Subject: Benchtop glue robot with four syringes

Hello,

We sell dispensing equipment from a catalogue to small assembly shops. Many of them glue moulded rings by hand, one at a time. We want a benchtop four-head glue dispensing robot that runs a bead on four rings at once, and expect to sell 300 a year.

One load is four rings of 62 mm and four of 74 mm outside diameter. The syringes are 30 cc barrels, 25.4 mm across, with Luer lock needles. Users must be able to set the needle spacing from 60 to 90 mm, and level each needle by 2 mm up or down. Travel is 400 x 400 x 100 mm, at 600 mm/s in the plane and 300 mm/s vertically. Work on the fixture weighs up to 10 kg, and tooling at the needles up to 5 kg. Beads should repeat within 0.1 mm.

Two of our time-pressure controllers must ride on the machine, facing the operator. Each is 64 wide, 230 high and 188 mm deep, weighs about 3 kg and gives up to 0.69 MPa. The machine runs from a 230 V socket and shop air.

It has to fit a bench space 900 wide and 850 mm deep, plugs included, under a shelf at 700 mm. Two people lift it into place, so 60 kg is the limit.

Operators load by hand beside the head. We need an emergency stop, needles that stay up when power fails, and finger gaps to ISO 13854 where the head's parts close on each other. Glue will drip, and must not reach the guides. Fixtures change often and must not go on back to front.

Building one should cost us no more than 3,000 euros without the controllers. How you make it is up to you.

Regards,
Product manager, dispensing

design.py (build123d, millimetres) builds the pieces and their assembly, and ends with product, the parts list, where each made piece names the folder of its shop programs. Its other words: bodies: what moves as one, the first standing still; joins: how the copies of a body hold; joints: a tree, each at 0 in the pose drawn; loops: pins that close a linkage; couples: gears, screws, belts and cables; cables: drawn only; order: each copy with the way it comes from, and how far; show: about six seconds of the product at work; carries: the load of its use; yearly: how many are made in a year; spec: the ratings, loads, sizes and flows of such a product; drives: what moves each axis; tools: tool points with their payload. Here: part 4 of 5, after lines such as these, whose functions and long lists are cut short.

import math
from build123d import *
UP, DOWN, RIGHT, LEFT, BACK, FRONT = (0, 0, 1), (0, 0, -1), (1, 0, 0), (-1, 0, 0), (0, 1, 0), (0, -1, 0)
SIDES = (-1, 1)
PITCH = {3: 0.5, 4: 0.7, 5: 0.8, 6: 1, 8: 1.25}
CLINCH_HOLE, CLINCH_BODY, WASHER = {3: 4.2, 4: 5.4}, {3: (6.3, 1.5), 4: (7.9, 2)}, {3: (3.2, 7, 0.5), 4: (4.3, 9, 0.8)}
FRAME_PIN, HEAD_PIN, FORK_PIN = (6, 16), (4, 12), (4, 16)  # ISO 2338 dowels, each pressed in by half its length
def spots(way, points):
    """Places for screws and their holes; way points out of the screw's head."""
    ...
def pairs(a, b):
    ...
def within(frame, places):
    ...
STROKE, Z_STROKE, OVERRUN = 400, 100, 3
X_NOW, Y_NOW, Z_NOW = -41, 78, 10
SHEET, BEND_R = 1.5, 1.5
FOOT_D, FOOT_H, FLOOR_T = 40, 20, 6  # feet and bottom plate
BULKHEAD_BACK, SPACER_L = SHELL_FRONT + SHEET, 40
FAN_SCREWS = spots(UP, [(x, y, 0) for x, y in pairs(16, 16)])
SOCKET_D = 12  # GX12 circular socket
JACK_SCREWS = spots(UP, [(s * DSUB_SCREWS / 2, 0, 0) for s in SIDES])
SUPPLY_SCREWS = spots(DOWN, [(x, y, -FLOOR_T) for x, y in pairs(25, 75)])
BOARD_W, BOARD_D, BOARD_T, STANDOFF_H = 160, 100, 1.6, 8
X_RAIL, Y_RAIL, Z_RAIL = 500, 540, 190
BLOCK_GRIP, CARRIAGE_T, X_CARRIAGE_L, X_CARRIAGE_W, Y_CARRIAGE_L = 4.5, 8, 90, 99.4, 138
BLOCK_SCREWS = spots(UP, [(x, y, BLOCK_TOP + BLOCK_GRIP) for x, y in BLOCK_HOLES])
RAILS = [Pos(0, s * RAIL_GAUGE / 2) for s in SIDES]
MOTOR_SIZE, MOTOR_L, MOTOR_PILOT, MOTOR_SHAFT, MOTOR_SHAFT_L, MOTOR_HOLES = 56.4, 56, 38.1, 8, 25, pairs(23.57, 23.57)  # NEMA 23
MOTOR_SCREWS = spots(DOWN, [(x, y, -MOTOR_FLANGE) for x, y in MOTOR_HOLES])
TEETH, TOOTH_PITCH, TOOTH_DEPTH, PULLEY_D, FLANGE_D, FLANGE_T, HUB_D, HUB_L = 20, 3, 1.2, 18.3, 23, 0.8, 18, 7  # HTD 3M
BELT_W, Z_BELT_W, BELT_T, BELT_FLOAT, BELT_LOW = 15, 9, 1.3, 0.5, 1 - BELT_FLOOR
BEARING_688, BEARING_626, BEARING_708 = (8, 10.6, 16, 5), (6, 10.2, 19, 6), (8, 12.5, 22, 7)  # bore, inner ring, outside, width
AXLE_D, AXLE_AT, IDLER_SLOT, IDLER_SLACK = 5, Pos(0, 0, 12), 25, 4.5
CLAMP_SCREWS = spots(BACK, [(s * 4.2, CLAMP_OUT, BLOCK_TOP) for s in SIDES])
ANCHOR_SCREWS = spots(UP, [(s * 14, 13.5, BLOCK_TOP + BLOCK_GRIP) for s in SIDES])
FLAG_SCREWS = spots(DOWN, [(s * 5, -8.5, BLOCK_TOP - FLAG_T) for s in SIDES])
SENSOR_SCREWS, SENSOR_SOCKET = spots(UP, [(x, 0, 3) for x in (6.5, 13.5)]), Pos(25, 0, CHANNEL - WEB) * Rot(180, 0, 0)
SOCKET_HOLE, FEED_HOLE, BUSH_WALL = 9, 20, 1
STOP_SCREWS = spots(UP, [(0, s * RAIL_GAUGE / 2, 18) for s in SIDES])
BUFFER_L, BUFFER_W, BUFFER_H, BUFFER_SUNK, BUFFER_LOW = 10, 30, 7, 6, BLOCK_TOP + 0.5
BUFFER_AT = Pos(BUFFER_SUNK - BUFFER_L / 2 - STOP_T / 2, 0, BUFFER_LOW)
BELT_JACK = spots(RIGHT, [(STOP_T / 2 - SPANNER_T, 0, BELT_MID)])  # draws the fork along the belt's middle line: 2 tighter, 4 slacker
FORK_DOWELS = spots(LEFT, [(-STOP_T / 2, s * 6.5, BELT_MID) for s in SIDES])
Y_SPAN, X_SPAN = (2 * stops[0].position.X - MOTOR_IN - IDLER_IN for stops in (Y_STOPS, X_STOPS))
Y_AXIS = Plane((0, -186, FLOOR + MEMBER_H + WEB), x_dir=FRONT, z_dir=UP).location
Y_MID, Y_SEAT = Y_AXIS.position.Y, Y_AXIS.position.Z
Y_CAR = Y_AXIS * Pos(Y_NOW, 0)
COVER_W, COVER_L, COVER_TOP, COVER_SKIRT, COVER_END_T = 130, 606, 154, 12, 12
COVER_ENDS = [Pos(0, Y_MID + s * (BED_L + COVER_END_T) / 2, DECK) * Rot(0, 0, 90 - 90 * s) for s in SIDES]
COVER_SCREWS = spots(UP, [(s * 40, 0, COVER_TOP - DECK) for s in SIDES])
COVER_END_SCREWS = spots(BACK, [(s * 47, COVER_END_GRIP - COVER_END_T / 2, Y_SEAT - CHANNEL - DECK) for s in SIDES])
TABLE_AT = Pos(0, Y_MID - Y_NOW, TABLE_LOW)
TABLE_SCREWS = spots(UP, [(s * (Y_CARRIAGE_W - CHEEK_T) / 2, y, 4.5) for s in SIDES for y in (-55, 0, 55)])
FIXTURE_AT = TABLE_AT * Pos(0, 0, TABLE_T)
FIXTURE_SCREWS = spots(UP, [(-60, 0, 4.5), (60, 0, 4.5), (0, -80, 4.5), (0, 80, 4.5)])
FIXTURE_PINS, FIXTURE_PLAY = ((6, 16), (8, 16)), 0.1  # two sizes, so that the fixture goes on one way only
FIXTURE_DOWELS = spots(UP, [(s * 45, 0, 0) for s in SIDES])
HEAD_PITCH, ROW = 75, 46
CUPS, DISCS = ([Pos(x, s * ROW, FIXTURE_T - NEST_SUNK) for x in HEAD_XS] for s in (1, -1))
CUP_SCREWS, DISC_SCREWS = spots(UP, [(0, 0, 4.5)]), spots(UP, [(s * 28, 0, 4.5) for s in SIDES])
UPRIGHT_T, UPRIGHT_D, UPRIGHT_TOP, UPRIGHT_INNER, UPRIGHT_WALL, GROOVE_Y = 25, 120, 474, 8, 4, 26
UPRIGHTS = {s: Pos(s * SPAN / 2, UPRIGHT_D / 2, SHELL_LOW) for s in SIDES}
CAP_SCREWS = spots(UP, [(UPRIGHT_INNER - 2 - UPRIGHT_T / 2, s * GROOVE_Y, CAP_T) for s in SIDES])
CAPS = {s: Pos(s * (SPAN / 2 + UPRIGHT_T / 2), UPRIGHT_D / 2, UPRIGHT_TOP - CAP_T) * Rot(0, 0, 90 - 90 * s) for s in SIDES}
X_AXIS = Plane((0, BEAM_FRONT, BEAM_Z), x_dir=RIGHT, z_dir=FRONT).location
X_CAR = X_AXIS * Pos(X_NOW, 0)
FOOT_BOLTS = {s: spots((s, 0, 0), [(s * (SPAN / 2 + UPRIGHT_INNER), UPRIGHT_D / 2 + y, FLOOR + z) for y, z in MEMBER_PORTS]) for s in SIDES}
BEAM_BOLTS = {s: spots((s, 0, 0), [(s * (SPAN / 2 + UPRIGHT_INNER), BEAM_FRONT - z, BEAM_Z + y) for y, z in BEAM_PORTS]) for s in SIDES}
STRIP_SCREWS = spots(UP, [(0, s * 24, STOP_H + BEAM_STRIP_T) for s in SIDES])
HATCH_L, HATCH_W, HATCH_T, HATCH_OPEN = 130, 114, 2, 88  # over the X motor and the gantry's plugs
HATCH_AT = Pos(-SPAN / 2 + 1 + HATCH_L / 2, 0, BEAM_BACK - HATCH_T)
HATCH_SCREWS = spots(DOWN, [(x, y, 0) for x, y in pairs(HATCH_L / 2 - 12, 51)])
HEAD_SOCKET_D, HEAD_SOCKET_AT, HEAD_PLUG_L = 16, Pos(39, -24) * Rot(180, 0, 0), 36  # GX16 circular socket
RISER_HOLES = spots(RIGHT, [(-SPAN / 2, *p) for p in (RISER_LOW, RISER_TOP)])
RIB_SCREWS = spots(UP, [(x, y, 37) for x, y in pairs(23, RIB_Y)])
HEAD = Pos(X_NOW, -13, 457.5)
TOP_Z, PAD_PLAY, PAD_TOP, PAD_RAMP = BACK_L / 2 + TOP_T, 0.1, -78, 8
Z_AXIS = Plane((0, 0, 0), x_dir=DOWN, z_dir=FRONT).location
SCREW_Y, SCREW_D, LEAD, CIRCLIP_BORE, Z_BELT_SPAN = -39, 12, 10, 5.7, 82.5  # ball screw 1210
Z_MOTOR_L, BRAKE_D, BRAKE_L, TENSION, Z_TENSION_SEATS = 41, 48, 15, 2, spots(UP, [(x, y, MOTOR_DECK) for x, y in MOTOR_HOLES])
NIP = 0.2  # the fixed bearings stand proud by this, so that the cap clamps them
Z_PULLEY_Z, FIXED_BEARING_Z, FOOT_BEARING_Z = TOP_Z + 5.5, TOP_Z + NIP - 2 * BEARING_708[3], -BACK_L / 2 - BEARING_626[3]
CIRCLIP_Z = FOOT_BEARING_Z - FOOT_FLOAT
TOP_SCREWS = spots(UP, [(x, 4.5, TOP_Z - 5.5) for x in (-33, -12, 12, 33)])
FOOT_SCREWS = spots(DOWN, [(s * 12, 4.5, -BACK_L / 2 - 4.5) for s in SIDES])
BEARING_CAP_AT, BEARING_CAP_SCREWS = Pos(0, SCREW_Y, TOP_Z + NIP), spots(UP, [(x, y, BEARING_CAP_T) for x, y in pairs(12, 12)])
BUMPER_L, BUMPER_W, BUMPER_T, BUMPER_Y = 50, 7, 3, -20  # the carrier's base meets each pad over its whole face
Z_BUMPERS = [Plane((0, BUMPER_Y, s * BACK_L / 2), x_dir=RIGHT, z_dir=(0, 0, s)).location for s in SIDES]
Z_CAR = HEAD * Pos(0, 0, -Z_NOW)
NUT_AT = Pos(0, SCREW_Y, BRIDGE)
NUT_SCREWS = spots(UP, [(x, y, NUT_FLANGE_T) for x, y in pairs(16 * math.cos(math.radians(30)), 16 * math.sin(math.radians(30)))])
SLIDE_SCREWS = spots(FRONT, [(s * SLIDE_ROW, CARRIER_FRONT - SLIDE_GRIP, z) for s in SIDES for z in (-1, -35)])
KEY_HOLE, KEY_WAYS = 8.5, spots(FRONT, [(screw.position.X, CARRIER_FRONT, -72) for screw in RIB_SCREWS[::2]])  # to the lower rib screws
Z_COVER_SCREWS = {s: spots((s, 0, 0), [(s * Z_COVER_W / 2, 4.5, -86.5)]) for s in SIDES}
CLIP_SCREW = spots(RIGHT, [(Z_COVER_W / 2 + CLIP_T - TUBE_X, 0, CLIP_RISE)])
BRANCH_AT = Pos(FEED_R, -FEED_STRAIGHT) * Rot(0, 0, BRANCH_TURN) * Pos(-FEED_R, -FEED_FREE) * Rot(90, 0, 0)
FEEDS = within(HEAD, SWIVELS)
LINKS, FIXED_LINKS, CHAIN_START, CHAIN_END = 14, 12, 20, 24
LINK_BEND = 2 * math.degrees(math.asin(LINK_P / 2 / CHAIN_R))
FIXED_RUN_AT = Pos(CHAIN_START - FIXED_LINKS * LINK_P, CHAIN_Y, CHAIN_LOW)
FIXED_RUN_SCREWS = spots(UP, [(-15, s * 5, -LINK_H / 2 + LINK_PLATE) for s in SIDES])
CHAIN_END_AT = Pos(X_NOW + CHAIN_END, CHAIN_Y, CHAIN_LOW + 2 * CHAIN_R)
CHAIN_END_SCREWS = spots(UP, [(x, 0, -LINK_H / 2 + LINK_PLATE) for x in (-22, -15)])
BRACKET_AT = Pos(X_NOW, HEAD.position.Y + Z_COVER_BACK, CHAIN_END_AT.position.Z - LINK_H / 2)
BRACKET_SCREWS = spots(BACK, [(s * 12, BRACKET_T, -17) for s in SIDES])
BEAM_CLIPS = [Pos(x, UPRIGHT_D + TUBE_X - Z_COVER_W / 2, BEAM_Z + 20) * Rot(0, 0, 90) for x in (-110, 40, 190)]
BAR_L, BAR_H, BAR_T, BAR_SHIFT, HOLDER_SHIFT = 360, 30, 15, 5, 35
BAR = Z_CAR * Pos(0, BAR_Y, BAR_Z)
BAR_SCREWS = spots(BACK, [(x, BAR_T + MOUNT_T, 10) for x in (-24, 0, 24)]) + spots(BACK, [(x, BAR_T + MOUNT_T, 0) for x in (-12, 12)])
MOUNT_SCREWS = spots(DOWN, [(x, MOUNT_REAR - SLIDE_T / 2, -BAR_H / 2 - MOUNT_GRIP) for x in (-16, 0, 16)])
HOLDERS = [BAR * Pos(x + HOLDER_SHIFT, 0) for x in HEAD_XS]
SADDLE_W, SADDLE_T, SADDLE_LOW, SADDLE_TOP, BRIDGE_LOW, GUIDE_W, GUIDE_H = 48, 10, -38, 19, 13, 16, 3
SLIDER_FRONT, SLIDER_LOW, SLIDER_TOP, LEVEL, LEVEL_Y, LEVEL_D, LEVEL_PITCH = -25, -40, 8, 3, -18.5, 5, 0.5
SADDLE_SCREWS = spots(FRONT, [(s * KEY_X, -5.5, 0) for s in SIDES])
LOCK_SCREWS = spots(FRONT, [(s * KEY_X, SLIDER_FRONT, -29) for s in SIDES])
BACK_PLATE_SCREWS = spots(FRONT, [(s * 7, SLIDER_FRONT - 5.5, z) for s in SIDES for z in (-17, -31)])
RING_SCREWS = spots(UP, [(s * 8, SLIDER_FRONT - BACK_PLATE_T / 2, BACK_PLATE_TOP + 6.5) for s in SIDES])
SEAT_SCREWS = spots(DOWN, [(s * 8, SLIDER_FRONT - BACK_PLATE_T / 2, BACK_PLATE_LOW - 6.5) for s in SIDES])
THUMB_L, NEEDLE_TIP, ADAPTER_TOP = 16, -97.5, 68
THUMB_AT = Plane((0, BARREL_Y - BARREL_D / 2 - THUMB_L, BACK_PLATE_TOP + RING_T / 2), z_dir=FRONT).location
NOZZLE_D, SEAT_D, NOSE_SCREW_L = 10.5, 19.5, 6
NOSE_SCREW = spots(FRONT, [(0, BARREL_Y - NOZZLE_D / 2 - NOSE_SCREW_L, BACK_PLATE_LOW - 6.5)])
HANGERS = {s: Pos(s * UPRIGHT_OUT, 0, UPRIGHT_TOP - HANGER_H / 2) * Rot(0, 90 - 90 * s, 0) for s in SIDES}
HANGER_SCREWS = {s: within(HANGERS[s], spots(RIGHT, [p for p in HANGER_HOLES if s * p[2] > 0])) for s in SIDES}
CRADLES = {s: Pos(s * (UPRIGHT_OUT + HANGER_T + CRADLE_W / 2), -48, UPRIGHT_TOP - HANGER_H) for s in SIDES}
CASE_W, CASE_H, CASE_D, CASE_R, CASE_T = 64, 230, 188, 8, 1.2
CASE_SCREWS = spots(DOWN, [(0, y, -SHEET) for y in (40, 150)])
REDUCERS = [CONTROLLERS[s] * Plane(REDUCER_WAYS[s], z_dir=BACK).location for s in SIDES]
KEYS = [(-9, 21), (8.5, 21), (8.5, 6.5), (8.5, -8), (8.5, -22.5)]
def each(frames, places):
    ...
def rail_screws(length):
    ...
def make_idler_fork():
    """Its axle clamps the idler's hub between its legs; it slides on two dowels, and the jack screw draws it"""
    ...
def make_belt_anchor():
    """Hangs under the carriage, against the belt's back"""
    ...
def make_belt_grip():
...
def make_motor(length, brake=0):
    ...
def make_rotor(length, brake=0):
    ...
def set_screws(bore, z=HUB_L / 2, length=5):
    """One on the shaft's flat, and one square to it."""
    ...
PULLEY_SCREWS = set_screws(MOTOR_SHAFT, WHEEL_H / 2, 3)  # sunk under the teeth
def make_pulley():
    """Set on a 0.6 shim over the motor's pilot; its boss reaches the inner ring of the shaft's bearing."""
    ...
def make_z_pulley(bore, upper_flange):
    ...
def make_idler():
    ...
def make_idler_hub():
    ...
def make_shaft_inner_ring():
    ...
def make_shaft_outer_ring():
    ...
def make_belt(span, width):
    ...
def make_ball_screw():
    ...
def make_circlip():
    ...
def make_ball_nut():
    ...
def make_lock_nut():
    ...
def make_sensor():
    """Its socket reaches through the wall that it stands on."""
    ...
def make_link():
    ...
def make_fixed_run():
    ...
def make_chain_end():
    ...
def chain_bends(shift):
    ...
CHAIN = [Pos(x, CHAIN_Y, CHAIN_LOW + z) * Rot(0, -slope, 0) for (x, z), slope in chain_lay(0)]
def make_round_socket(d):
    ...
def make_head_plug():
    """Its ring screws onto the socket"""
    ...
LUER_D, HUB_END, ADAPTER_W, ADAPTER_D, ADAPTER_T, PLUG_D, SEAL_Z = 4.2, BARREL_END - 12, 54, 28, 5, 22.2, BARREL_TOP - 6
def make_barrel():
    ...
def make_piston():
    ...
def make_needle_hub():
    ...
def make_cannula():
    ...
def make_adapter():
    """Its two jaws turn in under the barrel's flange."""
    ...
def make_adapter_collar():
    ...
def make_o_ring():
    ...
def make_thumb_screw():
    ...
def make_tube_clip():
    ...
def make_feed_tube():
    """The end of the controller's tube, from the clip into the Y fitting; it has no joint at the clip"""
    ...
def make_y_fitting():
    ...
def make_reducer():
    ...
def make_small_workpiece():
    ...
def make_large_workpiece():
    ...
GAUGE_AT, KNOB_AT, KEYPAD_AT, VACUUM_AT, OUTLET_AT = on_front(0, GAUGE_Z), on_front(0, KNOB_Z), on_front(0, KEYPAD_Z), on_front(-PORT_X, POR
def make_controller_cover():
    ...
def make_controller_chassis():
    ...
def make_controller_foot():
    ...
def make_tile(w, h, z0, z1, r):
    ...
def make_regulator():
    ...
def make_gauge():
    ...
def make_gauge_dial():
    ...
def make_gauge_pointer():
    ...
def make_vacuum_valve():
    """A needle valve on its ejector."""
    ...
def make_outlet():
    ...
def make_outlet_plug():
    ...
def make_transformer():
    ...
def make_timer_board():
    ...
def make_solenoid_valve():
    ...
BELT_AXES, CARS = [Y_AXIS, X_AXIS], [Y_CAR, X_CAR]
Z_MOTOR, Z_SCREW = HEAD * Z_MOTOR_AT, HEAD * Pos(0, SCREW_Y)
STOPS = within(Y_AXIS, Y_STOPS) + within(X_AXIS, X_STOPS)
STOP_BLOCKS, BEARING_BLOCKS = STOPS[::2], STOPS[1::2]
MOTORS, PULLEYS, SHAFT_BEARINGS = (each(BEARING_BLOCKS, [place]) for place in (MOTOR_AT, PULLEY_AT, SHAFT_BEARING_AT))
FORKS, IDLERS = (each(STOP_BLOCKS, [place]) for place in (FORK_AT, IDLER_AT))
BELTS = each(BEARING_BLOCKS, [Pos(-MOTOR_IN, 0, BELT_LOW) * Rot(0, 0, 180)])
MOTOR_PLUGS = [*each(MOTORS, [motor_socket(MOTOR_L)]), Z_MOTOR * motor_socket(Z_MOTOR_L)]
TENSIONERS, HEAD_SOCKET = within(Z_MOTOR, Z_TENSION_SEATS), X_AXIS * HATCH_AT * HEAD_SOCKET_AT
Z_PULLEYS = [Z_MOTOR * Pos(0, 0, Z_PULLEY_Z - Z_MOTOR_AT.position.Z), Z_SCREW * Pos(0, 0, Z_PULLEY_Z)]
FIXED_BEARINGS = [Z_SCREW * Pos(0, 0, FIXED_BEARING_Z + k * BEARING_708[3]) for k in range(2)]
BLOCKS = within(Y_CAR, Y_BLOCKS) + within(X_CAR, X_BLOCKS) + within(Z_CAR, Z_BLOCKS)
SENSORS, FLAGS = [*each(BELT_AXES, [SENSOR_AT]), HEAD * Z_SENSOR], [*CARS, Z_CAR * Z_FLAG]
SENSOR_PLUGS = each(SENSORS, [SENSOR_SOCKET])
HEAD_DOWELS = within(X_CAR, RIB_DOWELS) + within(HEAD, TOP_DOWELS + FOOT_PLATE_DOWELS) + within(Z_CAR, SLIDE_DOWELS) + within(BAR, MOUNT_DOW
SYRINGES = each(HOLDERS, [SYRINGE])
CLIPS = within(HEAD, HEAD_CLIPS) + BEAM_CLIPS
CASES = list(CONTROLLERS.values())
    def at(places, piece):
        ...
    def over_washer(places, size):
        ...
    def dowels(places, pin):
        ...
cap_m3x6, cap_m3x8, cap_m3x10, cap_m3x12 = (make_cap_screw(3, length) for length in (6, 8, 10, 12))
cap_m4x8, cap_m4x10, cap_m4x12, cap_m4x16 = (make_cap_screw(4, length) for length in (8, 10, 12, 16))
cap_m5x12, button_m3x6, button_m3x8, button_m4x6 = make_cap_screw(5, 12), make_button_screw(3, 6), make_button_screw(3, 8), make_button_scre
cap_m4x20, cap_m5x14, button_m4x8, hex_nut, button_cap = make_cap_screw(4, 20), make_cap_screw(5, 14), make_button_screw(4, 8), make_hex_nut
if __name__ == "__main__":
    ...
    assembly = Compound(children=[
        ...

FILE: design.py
        *at(within(Y_AXIS, RAILS), make_rail(Y_RAIL)),  # Y rail
        *at(within(X_AXIS, RAILS), make_rail(X_RAIL)),  # X rail
        HEAD * Z_AXIS * make_rail(Z_RAIL),  # Z rail-1
        *at(each(within(Y_AXIS, RAILS), rail_screws(Y_RAIL)), cap_m3x12),  # Y rail screw
        *at(each(within(X_AXIS, RAILS), rail_screws(X_RAIL)), cap_m3x12),  # X rail screw
        *at(within(HEAD * Z_AXIS, rail_screws(Z_RAIL)), cap_m3x12),  # Z rail screw
        *at(BLOCKS, make_guide_block()),  # Guide block
        *at(each(BLOCKS, BLOCK_SCREWS), cap_m3x8),  # Block screw
        *at(MOTORS, make_motor(MOTOR_L)),  # Motor
        *at(MOTORS, make_rotor(MOTOR_L)),  # Rotor
        Z_MOTOR * make_motor(Z_MOTOR_L, BRAKE_L),  # Brake motor-1
        Z_MOTOR * make_rotor(Z_MOTOR_L, BRAKE_L),  # Brake rotor-1
        *at(MOTOR_PLUGS, make_plug(MOTOR_PLUG)),  # Motor plug
        *at(each(MOTORS, MOTOR_SCREWS), cap_m5x14),  # Motor screw
        *at(TENSIONERS, make_ring(*WASHER[4])),  # Tension washer
        *at(within(Z_MOTOR, MOTOR_SCREWS), cap_m4x16),  # Tension screw
        *at(over_washer(TENSIONERS, 4), hex_nut),  # Motor nut
        *at(PULLEYS, make_pulley()),  # Pulley
        *at(each(PULLEYS, PULLEY_SCREWS), make_set_screw(4, 3)),  # Pulley screw
        Z_PULLEYS[0] * make_z_pulley(MOTOR_SHAFT, True),  # Z motor pulley-1
        Z_PULLEYS[1] * make_z_pulley(6, False),  # Z screw pulley-1
        *at(within(Z_PULLEYS[0], set_screws(MOTOR_SHAFT)) + within(Z_PULLEYS[1], set_screws(6)), make_set_screw(4, 5)),  # Set screw
        *at(SHAFT_BEARINGS, make_shaft_inner_ring()),  # Shaft inner ring
        *at(SHAFT_BEARINGS, make_shaft_outer_ring()),  # Shaft outer ring
        *at(IDLERS, make_idler()),  # Idler
        *at(IDLERS, make_idler_hub()),  # Idler hub
        *at(FORKS, make_idler_fork()),  # Idler fork
        *at(each(FORKS, [AXLE_AT]), make_button_screw(AXLE_D, 25)),  # Idler screw
        *dowels(each(STOP_BLOCKS, FORK_DOWELS), FORK_PIN),  # Fork dowel
        *at(each(STOP_BLOCKS, BELT_JACK), make_hex_screw(16)),  # Belt jack
        BELTS[0] * make_belt(Y_SPAN, BELT_W),  # Y belt-1
        BELTS[1] * make_belt(X_SPAN, BELT_W),  # X belt-1
        Z_PULLEYS[1] * Pos(0, 0, HUB_L + FLANGE_T + BELT_FLOAT) * Rot(0, 0, 90) * make_belt(Z_BELT_SPAN, Z_BELT_W),  # Z belt-1
        *at(CARS, make_belt_anchor()),  # Belt anchor
        *at(CARS, make_belt_grip()),  # Belt grip
        *at(each(CARS, CLAMP_SCREWS), make_flat_screw(3, 12)),  # Clamp screw
        *at(each(CARS, ANCHOR_SCREWS), cap_m3x10),  # Anchor screw
        *at(SENSORS, make_sensor()),  # Home sensor
        *at(each(SENSORS, SENSOR_SCREWS), button_m3x8),  # Sensor screw
        *at(SENSOR_PLUGS, make_plug(SENSOR_PLUG)),  # Sensor plug
        *at(RISER_HOLES, make_bush(FEED_HOLE, UPRIGHT_INNER)),  # Riser bush
        *at(FLAGS, make_flag()),  # Flag

        *at(each(FLAGS, FLAG_SCREWS), button_m3x6),  # Flag screw
        *at(STOP_BLOCKS, make_stop_block()),  # Stop block
        *at(BEARING_BLOCKS, make_bearing_block()),  # Bearing block
        *at(each(STOPS, STOP_SCREWS), make_cap_screw(4, 25)),  # Stop screw
        *at(each(STOPS, [BUFFER_AT]), make_tile(BUFFER_L, BUFFER_W, 0, BUFFER_H, 0)),  # Buffer
        *at(within(HEAD, Z_BUMPERS), make_tile(BUMPER_L, BUMPER_W, -BUMPER_T, 0, 0)),  # Bumper

        Y_CAR * make_y_carriage(),  # Y carriage-1
        Pos(0, Y_MID, COVER_TOP) * make_y_cover(),  # Y cover-1
        *at(COVER_ENDS, make_cover_end()),  # Cover end
        *at(each(COVER_ENDS, COVER_END_SCREWS), cap_m4x16),  # Cover end screw
        *at(each(COVER_ENDS, COVER_SCREWS), button_m3x8),  # Y cover screw
        TABLE_AT * make_table(),  # Table-1
        *at(within(TABLE_AT, TABLE_SCREWS), make_cap_screw(5, 16)),  # Table screw
        *dowels([FIXTURE_AT * FIXTURE_DOWELS[0]], FIXTURE_PINS[0]),  # Dowel
        *dowels([FIXTURE_AT * FIXTURE_DOWELS[1]], FIXTURE_PINS[1]),  # Large dowel
        FIXTURE_AT * make_fixture_plate(),  # Fixture plate-1
        *at(within(FIXTURE_AT, FIXTURE_SCREWS), cap_m5x12),  # Fixture screw
        *at(within(FIXTURE_AT, CUPS), make_cup_nest()),  # Cup nest
        *at(within(FIXTURE_AT, DISCS), make_disc_nest()),  # Disc nest
        *at(each(within(FIXTURE_AT, CUPS), CUP_SCREWS), cap_m3x12),  # Cup screw
        *at(each(within(FIXTURE_AT, DISCS), DISC_SCREWS), cap_m3x12),  # Disc screw
        *at(within(FIXTURE_AT, CUPS[:2]), make_small_workpiece()),  # Small workpiece
        FIXTURE_AT * DISCS[0] * make_large_workpiece(),  # Large workpiece-1

        UPRIGHTS[-1] * make_left_upright(),  # Left upright-1
        UPRIGHTS[1] * make_right_upright(),  # Right upright-1
        *at(FOOT_BOLTS[-1] + FOOT_BOLTS[1], make_cap_screw(8, 30)),  # Foot bolt
        *at(BEAM_BOLTS[-1] + BEAM_BOLTS[1], make_cap_screw(6, 25)),  # Beam bolt
        *at(CAPS.values(), make_upright_cap()),  # Upright cap
        *at(each(CAPS.values(), CAP_SCREWS), button_m3x8),  # Cap screw
        X_AXIS * make_beam_strip(),  # Beam strip-1
        *at(each(STOPS[2:], STRIP_SCREWS), button_m3x8),  # Strip screw
        X_AXIS * HATCH_AT * make_motor_hatch(),  # Motor hatch-1
        *at(within(X_AXIS * HATCH_AT, HATCH_SCREWS), button_m3x6),  # Hatch screw
        HEAD_SOCKET * make_round_socket(HEAD_SOCKET_D),  # Head socket-1
        HEAD_SOCKET * make_panel_nut(HEAD_SOCKET_D, 19, 3, HATCH_T),  # Head socket nut-1
        HEAD_SOCKET * make_head_plug(),  # Head plug-1
        X_CAR * make_x_carriage(),  # X carriage-1

        HEAD * make_z_back_plate(),  # Z back plate-1
        *at(within(X_CAR, RIB_SCREWS), cap_m4x20),  # Rib screw
        *dowels(HEAD_DOWELS, HEAD_PIN),  # Head dowel
        HEAD * make_z_top_plate(),  # Z top plate-1
        *at(within(HEAD, TOP_SCREWS), make_cap_screw(5, 20)),  # Top plate screw
        HEAD * make_z_foot_plate(),  # Z foot plate-1
        *at(within(HEAD, FOOT_SCREWS), make_cap_screw(5, 16)),  # Foot plate screw
        Z_SCREW * make_ball_screw(),  # Ball screw-1
        Z_CAR * NUT_AT * make_ball_nut(),  # Ball nut-1
        *at(within(Z_CAR * NUT_AT, NUT_SCREWS), cap_m4x16),  # Nut screw
        *at(FIXED_BEARINGS, make_inner_ring(BEARING_708)),  # Fixed inner ring
        *at(FIXED_BEARINGS, make_outer_ring(BEARING_708)),  # Fixed outer ring
        Z_SCREW * Pos(0, 0, FOOT_BEARING_Z) * make_inner_ring(BEARING_626),  # Foot inner ring-1
        Z_SCREW * Pos(0, 0, FOOT_BEARING_Z) * make_outer_ring(BEARING_626),  # Foot outer ring-1
        Z_SCREW * Pos(0, 0, CIRCLIP_Z) * make_circlip(),  # Circlip-1
        HEAD * BEARING_CAP_AT * make_bearing_cap(),  # Bearing cap-1
        *at(within(HEAD * BEARING_CAP_AT, BEARING_CAP_SCREWS), cap_m3x10),  # Bearing cap screw
        Z_SCREW * Pos(0, 0, TOP_Z + NIP) * make_lock_nut(),  # Lock nut-1
        Z_CAR * make_z_carrier(),  # Z carrier-1
        Z_CAR * make_z_slide(),  # Z slide-1
        *at(within(Z_CAR, KEY_WAYS), make_key_plug()),  # Key plug
        *at(within(Z_CAR, SLIDE_SCREWS), cap_m4x20),  # Slide screw
        HEAD * make_z_cover(),  # Z cover-1
        HEAD * make_z_side(),  # Z side-1
        HEAD * make_z_lid(),  # Z lid-1
        *at(within(HEAD, Z_COVER_SCREWS[-1] + Z_COVER_SCREWS[1]), button_m3x8),  # Z cover screw
        *at(CLIPS, make_tube_clip()),  # Tube clip
        *at(each(CLIPS[:2], CLIP_SCREW), make_button_screw(3, 10)),  # Head clip screw
        *at(each(BEAM_CLIPS, CLIP_SCREW), button_m3x6),  # Beam clip screw
        *at(FEEDS, make_feed_tube()),  # Feed tube
        *at(each(FEEDS, [BRANCH_AT]), make_y_fitting()),  # Y fitting
        *at(REDUCERS, make_reducer()),  # Tube reducer
        BRACKET_AT * make_chain_bracket(),  # Chain bracket-1
        *at(within(BRACKET_AT, BRACKET_SCREWS), cap_m4x10),  # Bracket screw
        FIXED_RUN_AT * make_fixed_run(),  # Chain fixed run-1
        *at(CHAIN, make_link()),  # Chain link
        CHAIN_END_AT * make_chain_end(),  # Chain end-1
        *at(within(FIXED_RUN_AT, FIXED_RUN_SCREWS), button_m3x6),  # Chain screw
        *at(within(CHAIN_END_AT, CHAIN_END_SCREWS), make_button_screw(3, 5)),  # Chain end screw

        BAR * make_bar_mount(),  # Bar mount-1
        *at(within(BAR, MOUNT_SCREWS), make_cap_screw(5, 30)),  # Mount screw
        BAR * Pos(BAR_SHIFT, 0) * make_crossbar(),  # Crossbar-1
        *at(within(BAR, BAR_SCREWS), make_flat_screw(4, 12)),  # Bar screw
        *at(HOLDERS, make_slot_nut()),  # Slot nut
        *at(HOLDERS, make_saddle()),  # Saddle
        *at(each(HOLDERS, SADDLE_SCREWS), cap_m4x12),  # Saddle screw
        *at(HOLDERS, make_slider()),  # Slider
        *at(each(HOLDERS, LOCK_SCREWS), make_ring(*WASHER[3])),  # Lock washer
        *at(over_washer(each(HOLDERS, LOCK_SCREWS), 3), make_cap_screw(3, 25)),  # Lock screw
        *at(each(HOLDERS, [Pos(0, LEVEL_Y)]), make_level_screw()),  # Level screw
        *at(each(HOLDERS, [Pos(0, LEVEL_Y, BRIDGE_LOW - 0.8) * Rot(0, 0, 90)]), make_e_clip()),  # E-clip
        *at(HOLDERS, make_back_plate()),  # Back plate
        *at(each(HOLDERS, BACK_PLATE_SCREWS), cap_m3x12),  # Back plate screw
        *at(HOLDERS, make_barrel_ring()),  # Barrel ring
        *at(HOLDERS, make_barrel_seat()),  # Barrel seat
        *at(each(HOLDERS, RING_SCREWS), cap_m3x12),  # Ring screw
        *at(each(HOLDERS, SEAT_SCREWS), cap_m3x12),  # Seat screw
        *at(each(HOLDERS, NOSE_SCREW), make_set_screw(3, NOSE_SCREW_L)),  # Nose screw
        *at(each(HOLDERS, [THUMB_AT]), make_thumb_screw()),  # Thumb screw
        *at(SYRINGES, make_barrel()),  # Barrel
        *at(SYRINGES, make_piston()),  # Piston
        *at(SYRINGES, make_needle_hub()),  # Needle hub
        *at(SYRINGES, make_cannula()),  # Cannula
        *at(SYRINGES, make_adapter()),  # Adapter
        *at(SYRINGES, make_adapter_collar()),  # Adapter collar
        *at(each(SYRINGES, [Pos(0, 0, SEAL_Z)]), make_o_ring()),  # Adapter seal

        *at(HANGERS.values(), make_hanger()),  # Hanger
        *at(HANGER_SCREWS[-1] + HANGER_SCREWS[1], button_m4x6),  # Hanger screw
        *at(CRADLES.values(), make_cradle()),  # Cradle
        *at(each(CASES, CASE_SCREWS), button_m4x6),  # Controller screw
        *at(CASES, make_controller_cover()),  # Controller cover
        *at(CASES, make_controller_chassis()),  # Controller chassis
        *at(each(CASES, spots(RIGHT, [(CASE_W / 2, CASE_D / 2 + y, CASE_H / 2 + z) for y, z in pairs(78, 98)])), make_controller_foot()),  # Controller foot
        *at(each(CASES, [KEYPAD_AT]), make_tile(45, 68, 0, 0.6, 4)),  # Keypad
        *at(each(CASES, [KEYPAD_AT * Pos(key) for key in KEYS]), make_tile(9.5, 9.5, 0.6, 1.4, 1)),  # Key
        *at(each(CASES, [KEYPAD_AT * Pos(-9.5, -8)]), make_tile(12.5, 33, 0.6, 1, 0.5)),  # Display
        *at(each(CASES, [KNOB_AT]), make_regulator()),  # Regulator
        *at(each(CASES, [GAUGE_AT]), make_gauge()),  # Gauge
        *at(each(CASES, [GAUGE_AT]), make_gauge_dial()),  # Gauge dial
        *at([case * GAUGE_AT * Rot(0, 0, reading) for case, reading in zip(CASES, (-48, 220))], make_gauge_pointer()),  # Gauge pointer
        *at(each(CASES, [VACUUM_AT]), make_vacuum_valve()),  # Vacuum valve
        *at(each(CASES, [OUTLET_AT]), make_outlet()),  # Air outlet
        *at(each(CASES, [OUTLET_AT]), make_outlet_plug()),  # Outlet plug
        *at(CASES, make_transformer()),  # Transformer
        *at(CASES, make_timer_board()),  # Timer board
        *at(CASES, make_solenoid_valve()),  # Solenoid valve
    ])


def copies(name, count=1, batch=0):
    """The names of one batch of a piece's copies."""
    return [f"{name}-{batch * count + k + 1}" for k in range(count)]


def some(name, *numbers):
    return [f"{name}-{k}" for k in numbers]


def spot(frame, point=(0, 0, 0)):
    return [round(v, 3) for v in (frame * Pos(point)).position]


def way(frame, direction=UP):
    return [round(v, 6) for v in (frame * Pos(direction)).position - frame.position]


# Pieces

def made(name, material, finish, **more):
    return {name: {"folder": name.lower().replace(" ", "_"), "material": material, "finish": finish, **more}}


def bought(names, what, material=None, finish=None, grams=None, **more):
    known = {"material": material, "finish": finish, "grams": grams, **more}
    return {name: {"bought": what, **{k: v for k, v in known.items() if v}} for name in names.split(", ")}


def threads(places, size, start, end, pitch=None, male=False):
    return [{"male": male, "d": size, "pitch": pitch or PITCH[size], "from": spot(p, (0, 0, start)), "to": spot(p, (0, 0, end))} for p in places]


PLATE, PROFILE, ALLOY_SHEET, STEEL_SHEET, PHENOLIC = "aluminium 6061-T6", "aluminium 6063-T6", "aluminium 5052-H32", "steel DC01", "phenolic laminate"
BRIGHT, SILVER, WHITE, CREAM, RUST, BLACK = "stainless steel", "aluminium", "#e2e2dc paint", "#dcd9c8 paint", "#b5482f plastic", "black plastic"
MOTOR, BRAKE_MOTOR = "stepper motor NEMA 23, 57 x 56, 2.8 A, 1.2 N m", "stepper motor NEMA 23, 57 x 41, 2.8 A, 0.6 N m, with a power-off brake of 0.6 N m, 24 V 5 W"
SUPPLY = "switching power supply, 100 to 230 V in, 24 V 8.8 A 200 W"
GUIDE, BALL_SCREW, CHAIN_NAME = "linear guide MGN15C", "ball screw 1210, ends machined", "cable chain 12 x 30, R19, with two dividers"
IDLER = "toothed idler HTD 3M, 20 teeth, 15 wide, on ball bearings, bore 5"
BUTTON, STOP = "push button 22 mm, 24 V", "emergency stop switch 22 mm, latching, 2 NC"
DISPENSER, ADAPTER, NEEDLE = "time-pressure dispensing controller, 0 to 0.69 MPa, 230 V 15 W", "barrel adapter 30 cc, 6 mm push-in", "dispensing needle 18 G, Luer lock"

PIECES = {
    **made("Bottom plate", ALLOY_SHEET, SILVER), **made("Rear member", PROFILE, SILVER), **made("Front member", PROFILE, SILVER),
    **made("Left cover", STEEL_SHEET, WHITE), **made("Right cover", STEEL_SHEET, WHITE), **made("Cover angle", STEEL_SHEET, WHITE), **made("Cover lug", STEEL_SHEET, WHITE),
    **made("Bulkhead", STEEL_SHEET, WHITE), **made("Console", STEEL_SHEET, WHITE), **made("Rear panel", STEEL_SHEET, WHITE),
    **made("Left cheek", STEEL_SHEET, WHITE), **made("Right cheek", STEEL_SHEET, WHITE), **made("Red strip", "acrylic", "#b00818 plastic"), **made("Motion board", "FR4", "green"),
    **made("Y bed", PROFILE, SILVER), **made("Beam", PROFILE, SILVER), **made("Bearing block", PLATE, SILVER),
    **made("Idler fork", "mild steel S235", "blackened steel"), **made("Belt anchor", PLATE, SILVER), **made("Belt grip", "mild steel S235", "zinc steel"),
    **made("Flag", STEEL_SHEET, "zinc steel"), **made("Stop block", PLATE, SILVER),
    **made("Y carriage", PROFILE, SILVER), **made("Y cover", STEEL_SHEET, WHITE), **made("Cover end", PLATE, SILVER), **made("Table", PLATE, SILVER),
    **made("Fixture plate", PHENOLIC, RUST), **made("Cup nest", PHENOLIC, RUST), **made("Disc nest", PHENOLIC, "#d06a48 plastic"),
    **made("Left upright", PROFILE, SILVER), **made("Right upright", PROFILE, SILVER), **made("Upright cap", ALLOY_SHEET, SILVER),
    **made("Beam strip", ALLOY_SHEET, SILVER), **made("Motor hatch", ALLOY_SHEET, SILVER), **made("X carriage", PLATE, SILVER),
    **made("Z back plate", PLATE, SILVER), **made("Z top plate", PLATE, SILVER), **made("Z foot plate", PLATE, SILVER), **made("Bearing cap", ALLOY_SHEET, SILVER),
    **made("Z carrier", PLATE, SILVER), **made("Z slide", PLATE, "#1c1c20 anodised aluminium"), **made("Key plug", "acetal (POM)", BLACK),
    **made("Z cover", STEEL_SHEET, WHITE), **made("Z side", STEEL_SHEET, WHITE), **made("Z lid", STEEL_SHEET, WHITE), **made("Chain bracket", STEEL_SHEET, WHITE),
    **made("Bar mount", PLATE, SILVER), **made("Crossbar", PROFILE, SILVER), **made("Slot nut", "mild steel S235", "zinc steel"), **made("Saddle", PLATE, SILVER),
    **made("Slider", PLATE, SILVER, threads=threads([Pos(0, LEVEL_Y, SLIDER_TOP)], LEVEL_D, 0, -LEVEL_DEPTH, LEVEL_PITCH)),
    **made("Level screw", "stainless steel 303", "stainless steel", threads=threads(ORIGIN, LEVEL_D, LEVEL_TIP, LEVEL_THREAD, LEVEL_PITCH, True)),
    **made("Back plate", PLATE, "#c99c7c anodised aluminium"), **made("Barrel ring", PLATE, SILVER), **made("Barrel seat", PLATE, SILVER),
    **made("Hanger", STEEL_SHEET, CREAM), **made("Cradle", STEEL_SHEET, CREAM),

    **bought("Board screw", "ISO4762 M3x6"), **bought("Block screw", "ISO4762 M3x8"), **bought("Anchor screw, Bearing cap screw", "ISO4762 M3x10"),
    **bought("Y rail screw, X rail screw, Z rail screw", "ISO4762 M3x12"), **bought("Cup screw, Disc screw, Back plate screw, Ring screw, Seat screw", "ISO4762 M3x12", finish=BRIGHT),
    **bought("Lock screw", "ISO4762 M3x25", finish=BRIGHT),
    **bought("Earth screw", "ISO4762 M4x6"), **bought("Tray screw", "ISO4762 M4x8"), **bought("Supply screw, Bulkhead screw, Bracket screw", "ISO4762 M4x10"),
    **bought("Saddle screw", "ISO4762 M4x12"), **bought("Earth bar screw", "ISO4762 M4x14"),
    **bought("Nut screw, Cover end screw, Tension screw", "ISO4762 M4x16"), **bought("Rib screw, Slide screw", "ISO4762 M4x20"), **bought("Stop screw", "ISO4762 M4x25"),
    **bought("Floor screw, Fixture screw", "ISO4762 M5x12"), **bought("Bed screw, Motor screw", "ISO4762 M5x14"), **bought("Table screw, Foot plate screw", "ISO4762 M5x16"),
    **bought("Top plate screw", "ISO4762 M5x20"), **bought("Mount screw", "ISO4762 M5x30"), **bought("Beam bolt", "ISO4762 M6x25"), **bought("Foot bolt", "ISO4762 M8x30", finish="blackened steel"),
    **bought("Panel screw, Flag screw, Hatch screw, Beam clip screw, Chain screw", "ISO7380 M3x6", finish=BRIGHT),
    **bought("Fan screw, Sensor screw, Y cover screw, Z cover screw, Cap screw, Strip screw", "ISO7380 M3x8", finish=BRIGHT), **bought("Head clip screw", "ISO7380 M3x10", finish=BRIGHT),
    **bought("Console screw, Rear screw, Hanger screw, Controller screw", "ISO7380 M4x6", finish=BRIGHT), **bought("Spacer screw, Side cover screw", "ISO7380 M4x8", finish=BRIGHT),
    **bought("Idler screw", "ISO7380 M5x25"), **bought("Belt jack", "ISO4017 M4x16"), **bought("Pulley screw", "ISO4026 M4x3"), **bought("Nose screw", "ISO4026 M3x6"),
    **bought("Chain end screw", "ISO7380 M3x5", finish=BRIGHT), **bought("Clamp screw", "ISO10642 M3x12"), **bought("Bar screw", "ISO10642 M4x12"), **bought("Set screw", "ISO4026 M4x5"),
    **bought("Clinch nut", "CLINCH M4"), **bought("Small clinch nut", "CLINCH M3"), **bought("Earth stud", "STUD M4x8"), **bought("Earth nut, Motor nut", "ISO4032 M4"),
    **bought("Lock washer", "ISO7089 M3"), **bought("Tension washer", "ISO7089 M4"), **bought("E-clip", "DIN6799 4"),
    **bought("Dowel, Frame dowel", "ISO2338 6x16"), **bought("Large dowel", "ISO2338 8x16"), **bought("Head dowel", "ISO2338 4x12"), **bought("Fork dowel", "ISO2338 4x16"),
    **bought("Cover peg", "shoulder screw M4 x 6, shoulder 5 x 2", "stainless steel", BRIGHT, threads=threads(ORIGIN, 4, 0, -FLOOR_T, male=True)),
    **bought("Bumper", "polyurethane pad 50 x 7 x 3, 70 Shore A", "TPU", BLACK), **bought("Buffer", "polyurethane pad 30 x 10 x 7, 90 Shore A", "TPU", BLACK),
    **bought("Adapter seal", "ORING 19x2"),
    **bought("Shaft inner ring, Shaft outer ring", "flanged ball bearing F688ZZ, 8 x 16 x 5", "steel", "steel"), **bought("Foot inner ring, Foot outer ring", "BEARING 626"),
    **bought("Fixed inner ring, Fixed outer ring", "angular contact ball bearing 708, 8 x 22 x 7", "steel", "steel"),
    **bought("Foot", "machine foot 40 x 20 with M8 stud", "steel", "black rubber", 55, threads=threads(ORIGIN, 8, 0, -14, male=True)),
    **bought("Standoff", "hexagon standoff M3 x 8", "brass", "brass", threads=threads(ORIGIN, 3, 0, -6, male=True) + threads(ORIGIN, 3, STANDOFF_H, 1)),
    **bought("Spacer", "hexagon standoff M4 x 40", "steel", "zinc steel", threads=threads(ORIGIN, 4, 0, -6, male=True) + threads(ORIGIN, 4, SPACER_L, SPACER_L - 8)),
    **bought("Jack screw", "D-sub jack screw M3", "steel", "steel", threads=threads(ORIGIN, 3, 0, -5, male=True)),
    **bought("Y rail, X rail, Z rail", GUIDE, "steel", "steel"),
    **bought("Guide block", GUIDE, "steel", "steel", 59, threads=threads(BLOCK_SCREWS, 3, -BLOCK_GRIP, -BLOCK_GRIP - 5)),
    **bought("Motor", MOTOR, "steel", "black paint", 520), **bought("Rotor", MOTOR, "steel", "steel", 180),
    **bought("Brake motor", BRAKE_MOTOR, "steel", "black paint", 530), **bought("Brake rotor", BRAKE_MOTOR, "steel", "steel", 120),
    **bought("Pulley", "timing pulley HTD 3M, 20 teeth, 15 wide, bore 8, without hub", "aluminium", SILVER, threads=threads(PULLEY_SCREWS, 4, 1.2, -2.5)),
    **bought("Idler", IDLER, "aluminium", SILVER), **bought("Idler hub", IDLER, "steel", "steel"),
    **bought("Z motor pulley", "timing pulley HTD 3M, 20 teeth, 9 wide, bore 8", "aluminium", SILVER, threads=threads(set_screws(8), 4, 0.4, -4.5)),
    **bought("Z screw pulley", "timing pulley HTD 3M, 20 teeth, 9 wide, bore 6, one flange", "aluminium", SILVER, threads=threads(set_screws(6), 4, 1, -4.5)),
    **bought("Y belt", "endless timing belt HTD 1071-3M-15, steel cords", "rubber", "black rubber"), **bought("X belt", "endless timing belt HTD 975-3M-15, steel cords", "rubber", "black rubber"),
    **bought("Z belt", "timing belt HTD 225-3M-9", "rubber", "black rubber"),
    **bought("Ball screw", BALL_SCREW, "steel", "steel", threads=threads(ORIGIN, 8, TOP_Z - 0.5, Z_PULLEY_Z, 1, True)), **bought("Ball nut", BALL_SCREW, "steel", "steel"),
    **bought("Circlip", "circlip DIN 471, 6 x 0.7", "spring steel", "blackened steel"),
    **bought("Lock nut", "self-locking bearing nut M8 x 1", "steel", "blackened steel", threads=threads(ORIGIN, 8, 0, 5, 1)),
    **bought("Motor plug", "keyed motor plug, 6 poles, 3 A", "PA6", "white plastic"), **bought("Sensor plug", "keyed sensor plug, 3 poles", "PA6", "white plastic"),
    **bought("Riser bush", "cable grommet for a 20 mm hole", "rubber", "black rubber"),
    **bought("Earth washer", "serrated lock washer DIN 6798 M4", "spring steel", "zinc steel"), **bought("Mains plug", "IEC C13 connector, moulded on its cord, 10 A", "PVC", BLACK),
    **bought("Home sensor", "slotted optical sensor, 10 wide, 24 V NPN", "PBT", BLACK),
    **bought("Chain fixed run, Chain link, Chain end", CHAIN_NAME, "PA6", BLACK),
    **bought("Terminal cover", SUPPLY, "PC", "clear"), **bought("Power supply", SUPPLY, "aluminium", SILVER, 660, threads=threads(SUPPLY_SCREWS, 4, -FLOOR_T, -FLOOR_T - 6)),
    **bought("Stepper driver", "microstep driver, 20 to 50 V, 4.2 A", "aluminium", "black paint", 280),
    **bought("Stop relay", "power relay, 24 V coil, 30 A contact", "PBT", BLACK, 86), **bought("Terminal strip", "distribution terminal strip, two poles of 3 bridged ways, 25 A", "PBT", BLACK),
    **bought("Earth lug", "ring terminal M4", "copper", "tin"), **bought("Earth bar", "earth terminal bar, 4 ways", "brass", "brass"),
    **bought("Mains inlet", "IEC C14 inlet with switch, 4 A fuse and filter, 250 V", "PA6", BLACK, 75),
    **bought("Fan", "fan 40 x 20, 24 V 2 W", "PBT", BLACK, threads=threads(FAN_SCREWS, 3, -SHEET, -SHEET - 10)),
    **bought("Trigger socket", "circular socket GX12, 2 poles", "zinc", "chrome", threads=threads(ORIGIN, SOCKET_D, 0, -10, 1, True)),
    **bought("Socket nut", "panel nut M12 x 1", "brass", "chrome", threads=threads(ORIGIN, SOCKET_D, -SHEET, -SHEET - 3, 1)),
    **bought("Head socket", "circular socket GX16, 9 poles, 5 A", "zinc", "chrome", threads=threads(ORIGIN, HEAD_SOCKET_D, 0, -10, 1, True) + threads(ORIGIN, HEAD_SOCKET_D, 8, 2, 1, True)),
    **bought("Head socket nut", "panel nut M16 x 1", "brass", "chrome", threads=threads(ORIGIN, HEAD_SOCKET_D, -HATCH_T, -HATCH_T - 3, 1)),
    **bought("Head plug", "circular plug GX16, 9 poles, 5 A", "zinc", "chrome", 16, threads=threads(ORIGIN, HEAD_SOCKET_D, 3, 8, 1)),
    **bought("Air filter", "air filter 5 micron with two 6 mm outlets, 1 MPa", "aluminium", "light grey paint", 160),
    **bought("Button", BUTTON, "PA6", BLACK, threads=threads(ORIGIN, 22, 0, -16, 1, True)), **bought("Reset cap", BUTTON, "PC", "#d8d414 plastic"),
    **bought("Purge cap", BUTTON, "PC", "#2c5ce0 plastic"), **bought("Start cap", BUTTON, "PC", "#08c878 plastic"),
    **bought("Emergency stop", STOP, "PA6", BLACK, threads=threads(ORIGIN, 22, 0, -16, 1, True)), **bought("Stop head", STOP, "PC", "#c01830 plastic"),
    **bought("Stop collar", "yellow collar for a 22 mm stop", "PVC", "#e0c810 plastic"),
    **bought("Button nut", "panel nut M22 x 1", "PA6", BLACK, threads=threads(ORIGIN, 22, -SHEET, -SHEET - 4, 1)),
    **bought("Program switch", "two-digit BCD thumbwheel switch, snap-in", "PA6", "#38383e plastic"), **bought("Power lamp", "snap-in LED panel lamp 6 mm, 24 V", "PC", "#c04040 plastic"),
    **bought("Pendant socket", "D-sub 15 socket", "steel", "steel", 12, threads=threads(JACK_SCREWS, 3, -SHEET, -SHEET - 3)), **bought("Pendant plug", "D-sub 15 plug of the teach pendant", "ABS", BLACK),
    **bought("Tube clip", "nylon P-clip 4 mm", "PA6", BLACK), **bought("Feed tube", "polyurethane air tube 4 x 2.5", "TPU", "clear"),
    **bought("Y fitting", "push-in Y fitting 6 mm, its stem reduced to 4", "PBT", BLACK), **bought("Tube reducer", "push-in reducer, 6 to 4 mm", "PBT", BLACK),
    **bought("Thumb screw", "knurled thumb screw M4 x 16", "steel", BLACK, 5, threads=threads(ORIGIN, 4, 0, -THUMB_L, male=True)),
    **bought("Barrel", "syringe barrel 30 cc, Luer lock", "PP", "#cf9160 plastic"), **bought("Piston", "barrel piston 30 cc", "HDPE", "white plastic"),
    **bought("Needle hub", NEEDLE, "PP", "#5c94c8 plastic"), **bought("Cannula", NEEDLE, "stainless steel", "stainless steel"),
    **bought("Adapter", ADAPTER, "acetal (POM)", "#1c8c34 plastic"), **bought("Adapter collar", ADAPTER, "acetal (POM)", BLACK),
    **bought("Small workpiece", "moulded ring 62 mm, the work", "ABS", BLACK, prop=True), **bought("Large workpiece", "moulded ring 74 mm, the work", "ABS", BLACK, prop=True),
    **bought("Controller cover", DISPENSER, "steel", "#2c4a7c paint", threads=threads(CASE_SCREWS, 4, -SHEET, -SHEET - 6)), **bought("Controller chassis", DISPENSER, "steel", "#c8c8c6 paint"),
    **bought("Controller foot", DISPENSER, "rubber", "black rubber"), **bought("Keypad", DISPENSER, "PET", "#c4c6d4 plastic"), **bought("Key", DISPENSER, "PET", "#243c84 plastic"),
    **bought("Display", DISPENSER, "PC", "#e05058 plastic"), **bought("Regulator", DISPENSER, "aluminium", BLACK, 150), **bought("Gauge", DISPENSER, "steel", "#55555a paint", 60),
    **bought("Gauge dial", DISPENSER, "aluminium", "#dcdcec paint"), **bought("Gauge pointer", DISPENSER, "aluminium", "black paint"),
    **bought("Vacuum valve, Air outlet", DISPENSER, "brass", "chrome"), **bought("Outlet plug", DISPENSER, "PBT", BLACK),
    **bought("Transformer", DISPENSER, "steel", "brass", 280), **bought("Timer board", DISPENSER, "FR4", "#8a4a28 plastic"), **bought("Solenoid valve", DISPENSER, "aluminium", SILVER, 110),
}


# Bodies and joints

def carried(i):
    """What the carriage of belt axis i bears: 0 is Y, 1 is X."""
    return [*copies("Guide block", 4, i), *copies("Block screw", 16, i), *copies("Belt anchor", 1, i), *copies("Belt grip", 1, i), *copies("Clamp screw", 2, i),
            *copies("Anchor screw", 2, i), *copies("Flag", 1, i), *copies("Flag screw", 2, i)]


def of_holder(i, singles, **batches):
    return [f"{name}-{i + 1}" for name in singles.split(", ")] + [c for name, count in batches.items() for c in copies(name.replace("_", " "), count, i)]


def first(names):
    return [f"{name}-1" for name in names.split(", ")]


HEADS = range(4)

BODIES = {
    "frame": [],
    "table": [*carried(0), *first("Y carriage, Table, Dowel, Large dowel, Fixture plate, Large workpiece"), *copies("Table screw", 6), *copies("Fixture screw", 4),
              *copies("Cup nest", 4), *copies("Disc nest", 4), *copies("Cup screw", 4), *copies("Disc screw", 8), *copies("Small workpiece", 2)],
    "head": [*carried(1), *first("X carriage, Z back plate, Z rail, Z top plate, Z foot plate, Foot outer ring, Bearing cap, Brake motor, Z cover, Z side, Z lid, Z belt, Chain bracket, Chain end"),
             "Home sensor-3", "Sensor plug-3", "Motor plug-3", *copies("Z rail screw", 5), *copies("Tension washer", 4), *copies("Tension screw", 4), *copies("Motor nut", 4),
             *copies("Sensor screw", 2, 2), *copies("Bumper", 2), *copies("Rib screw", 4), *copies("Head dowel", 6),
             *copies("Top plate screw", 4), *copies("Foot plate screw", 2), *copies("Fixed outer ring", 2), *copies("Bearing cap screw", 4), *copies("Z cover screw", 2), *copies("Tube clip", 2),
             *copies("Head clip screw", 2), *copies("Feed tube", 2), *copies("Y fitting", 2), *copies("Bracket screw", 2), *copies("Chain end screw", 2)],
    "slide": [*first("Z carrier, Ball nut, Z slide, Bar mount, Crossbar"), "Flag-3", *copies("Guide block", 2, 4), *copies("Block screw", 8, 4), *copies("Flag screw", 2, 2),
              *copies("Nut screw", 4), *copies("Slide screw", 4), *copies("Mount screw", 3), *copies("Bar screw", 5), *some("Head dowel", 7, 8, 9, 10), *copies("Key plug", 2)],
    **{f"{axis} rotor": of_holder(i, "Rotor, Pulley, Shaft inner ring", Pulley_screw=2) for i, axis in enumerate("YX")},
    **{f"{axis} idler": of_holder(i, "Idler") for i, axis in enumerate("YX")},
    "Z rotor": ["Brake rotor-1", "Z motor pulley-1", *copies("Set screw", 2)],
    "Z screw": [*first("Ball screw, Z screw pulley, Lock nut, Foot inner ring, Circlip"), *copies("Fixed inner ring", 2), *copies("Set screw", 2, 1)],
    **{f"saddle {i + 1}": of_holder(i, "Saddle, Slot nut", Saddle_screw=2, Lock_screw=2, Lock_washer=2) for i in HEADS},
    **{f"level screw {i + 1}": of_holder(i, "Level screw, E-clip") for i in HEADS},
    **{f"syringe {i + 1}": of_holder(i, "Slider, Back plate, Barrel ring, Barrel seat, Nose screw, Thumb screw, Barrel, Piston, Needle hub, Cannula, Adapter, Adapter collar, Adapter seal",
                                     Back_plate_screw=4, Ring_screw=2, Seat_screw=2) for i in HEADS},
    **{f"link {k + 1}": [f"Chain link-{k + 1}"] for k in range(LINKS)},
}


def joint(name, kind, on, moves, at, axis, **more):
    return {"name": name, "type": kind, "on": on, "moves": moves, "at": at, "axis": list(axis), **more}


PITCH_PLAY, BAR_ENDS = HEAD_PITCH - ADAPTER_W, [BAR.position.X + BAR_SHIFT + s * (BAR_L + SADDLE_W) / 2 for s in SIDES]
PITCH_RANGES = [{"range": [BAR_ENDS[0] - HOLDERS[0].position.X, PITCH_PLAY], "comes_out": True}, {"range": [-PITCH_PLAY, PITCH_PLAY]},
                {"range": [-PITCH_PLAY, PITCH_PLAY]}, {"range": [-PITCH_PLAY, BAR_ENDS[1] - HOLDERS[-1].position.X], "comes_out": True}]
JOINTS = [
    joint("Y", "slide", "frame", "table", spot(Y_CAR), BACK, range=[Y_NOW - STROKE / 2, Y_NOW + STROKE / 2]),
    joint("X", "slide", "frame", "head", spot(X_CAR), RIGHT, range=[-X_NOW - STROKE / 2, STROKE / 2 - X_NOW]),
    joint("Z", "slide", "head", "slide", spot(Z_CAR), UP, range=[Z_NOW - Z_STROKE / 2, Z_NOW + Z_STROKE / 2]),
    *[joint(f"{axis} {wheel}", "hinge", "frame", f"{axis} {wheel}", spot(place), way(place))
      for axis, pulley, idler in zip("YX", PULLEYS, IDLERS) for wheel, place in (("rotor", pulley), ("idler", idler))],
    joint("Z screw", "hinge", "head", "Z screw", spot(FIXED_BEARINGS[1]), UP),
    joint("Z rotor", "hinge", "head", "Z rotor", spot(Z_MOTOR), UP),
    *[joint(f"pitch {i + 1}", "slide", "slide", f"saddle {i + 1}", spot(holder), RIGHT, holds_by=[f"Saddle-{i + 1}", "Crossbar-1"], **PITCH_RANGES[i])
      for i, holder in enumerate(HOLDERS)],
    *[joint(f"level screw {i + 1}", "hinge", f"saddle {i + 1}", f"level screw {i + 1}", spot(holder, (0, LEVEL_Y, SADDLE_TOP)), UP, range=[-360 * LEVEL / LEVEL_PITCH, 360 * LEVEL / LEVEL_PITCH])
      for i, holder in enumerate(HOLDERS)],
    *[joint(f"level {i + 1}", "slide", f"saddle {i + 1}", f"syringe {i + 1}", spot(holder, (0, -SADDLE_T, -LEVEL_DEPTH)), UP, range=[-LEVEL, LEVEL], holds_by=[f"Saddle-{i + 1}", f"Slider-{i + 1}"])
      for i, holder in enumerate(HOLDERS)],
    *[joint(f"link {k + 1}", "hinge", f"link {k}" if k else "frame", f"link {k + 1}", spot(place), FRONT, range=[-bend, LINK_BEND + 0.5 - bend], limp=True)
      for k, (place, bend) in enumerate(zip(CHAIN, chain_bends(0)))],
]

DEGREES_A_MM = 360 / (TEETH * TOOTH_PITCH)
COUPLES = [
    {"follows": "Y rotor", "drive": "Y", "ratio": DEGREES_A_MM, "between": ["Pulley-1", "Belt anchor-1"], "belt": "Y belt-1"},
    {"follows": "X rotor", "drive": "X", "ratio": -DEGREES_A_MM, "between": ["Pulley-2", "Belt anchor-2"], "belt": "X belt-1"},
    *[{"follows": f"{axis} idler", "drive": f"{axis} rotor", "between": [f"Idler-{i + 1}", f"Pulley-{i + 1}"], "belt": f"{axis} belt-1"} for i, axis in enumerate("YX")],
    {"follows": "Z screw", "drive": "Z", "ratio": -360 / LEAD, "between": ["Ball screw-1", "Ball nut-1"], "unit": True},
    {"follows": "Z rotor", "drive": "Z screw", "between": ["Z motor pulley-1", "Z screw pulley-1"], "belt": "Z belt-1"},
    *[{"follows": f"level {i + 1}", "drive": f"level screw {i + 1}", "ratio": -LEVEL_PITCH / 360, "between": [f"Slider-{i + 1}", f"Level screw-{i + 1}"]} for i in HEADS],
]

NUT_SHEETS = ["Console-1"] * 4 + ["Bulkhead-1"] * 4 + ["Cover lug-1"] * 2 + ["Cover lug-2"] * 2
FRAME_DOWEL_SEATS = ["Rear member-1"] * 6 + ["Beam-1"] * 4
HEAD_DOWEL_SEATS = [seat for seat in first("X carriage, Z back plate, Z back plate, Z carrier, Z slide") for _ in SIDES]
JOINS = [
    ["Left cheek-1", "Console-1", "weld"], ["Right cheek-1", "Console-1", "weld"],  # TIG, ground flush
    ["Z side-1", "Z cover-1", "weld"], ["Z lid-1", "Z cover-1", "weld"], ["Z lid-1", "Z side-1", "weld"],
    *[[f"Cradle-{k}", f"Hanger-{k}", "weld"] for k in (1, 2)],  # spot welds
    *[[inside, cover, "weld"] for k, cover in ((1, "Left cover-1"), (2, "Right cover-1")) for inside in (*some("Cover angle", k, k + 2), f"Cover lug-{k}")],  # spot welds
    ["Red strip-1", "Console-1", "glue"], ["Program switch-1", "Console-1", "snap"], ["Power lamp-1", "Console-1", "snap"],
    ["Pendant plug-1", "Pendant socket-1", "press"], ["Mains plug-1", "Mains inlet-1", "press"],  # plugged in by hand, and held by their contacts
    *[[f"Clinch nut-{k + 1}", sheet, "press"] for k, sheet in enumerate(NUT_SHEETS)],
    *[[nut, "Rear panel-1", "press"] for nut in copies("Small clinch nut", 4)],
    *[[f"Earth stud-{k + 1}", sheet, "press"] for k, sheet in enumerate([*copies("Cover angle", 2), "Rear panel-1"])],
    *[[f"Motor plug-{k + 1}", motor, "press"] for k, motor in enumerate([*copies("Motor", 2), "Brake motor-1"])],  # plugged in by hand, and latched
    *[[f"Sensor plug-{k}", f"Home sensor-{k}", "press"] for k in (1, 2, 3)],  # plugged in by hand, and latched
    *[[bush, "Left upright-1", "press"] for bush in copies("Riser bush", 2)],
    *[[f"Shaft outer ring-{k}", f"Bearing block-{k}", "glue"] for k in (1, 2)],  # retaining compound; a press would pinch the thin ring
    ["Foot outer ring-1", "Z foot plate-1", "press"],
    *[[f"Buffer-{2 * i + j + 1}", f"{name}-{i + 1}", "glue"] for i in range(2) for j, name in enumerate(("Stop block", "Bearing block"))],
    ["Bumper-1", "Z foot plate-1", "glue"], ["Bumper-2", "Z top plate-1", "glue"],
    *[[stopper, "Z slide-1", "press"] for stopper in copies("Key plug", 2)],
    *[[dowel, "Table-1", "press"] for dowel in first("Dowel, Large dowel")], *[[f"Fork dowel-{k + 1}", f"Stop block-{k // 2 + 1}", "press"] for k in range(4)],
    *[[f"{name}-{k + 1}", seat, "press"] for name, seats in (("Frame dowel", FRAME_DOWEL_SEATS), ("Head dowel", HEAD_DOWEL_SEATS)) for k, seat in enumerate(seats)],
    *[[f"Small workpiece-{k}", f"Cup nest-{k}", "rests"] for k in (1, 2)], ["Large workpiece-1", "Disc nest-1", "rests"],
    *[[f"Feed tube-{k}", f"Tube clip-{k}", "clamp"] for k in (1, 2)],
    *[[f"Y fitting-{k}", f"Feed tube-{k}", "press"] for k in (1, 2)],  # pushed in, and held by the fitting's collet
    *[[f"Needle hub-{i + 1}", f"Barrel-{i + 1}", "press"] for i in HEADS],  # a Luer taper, drawn home by its lock thread
    *[[f"Piston-{i + 1}", f"Barrel-{i + 1}", "press"] for i in HEADS],  # it wipes the bore, and follows the glue down
    *[[f"Adapter seal-{i + 1}", f"{piece}-{i + 1}", "press"] for i in HEADS for piece in ("Adapter", "Barrel")],  # squeezed 20% between groove and bore
]


# Order of assembly; every screw on a moving link, in a pulley or in an idler takes medium threadlocker, except those that set pitch, level and syringe

def put(names, direction, travel=40):
    return {"put": first(names) if isinstance(names, str) else names, "from": list(direction), "travel": travel}


def group(name, direction, travel, *steps):
    """Built aside, then brought in as one."""
    return [{"group": name, "steps": list(steps)}, put([f"@{name}"], direction, travel)]


def lay(names):
    return {"put": first(names) if isinstance(names, str) else names}
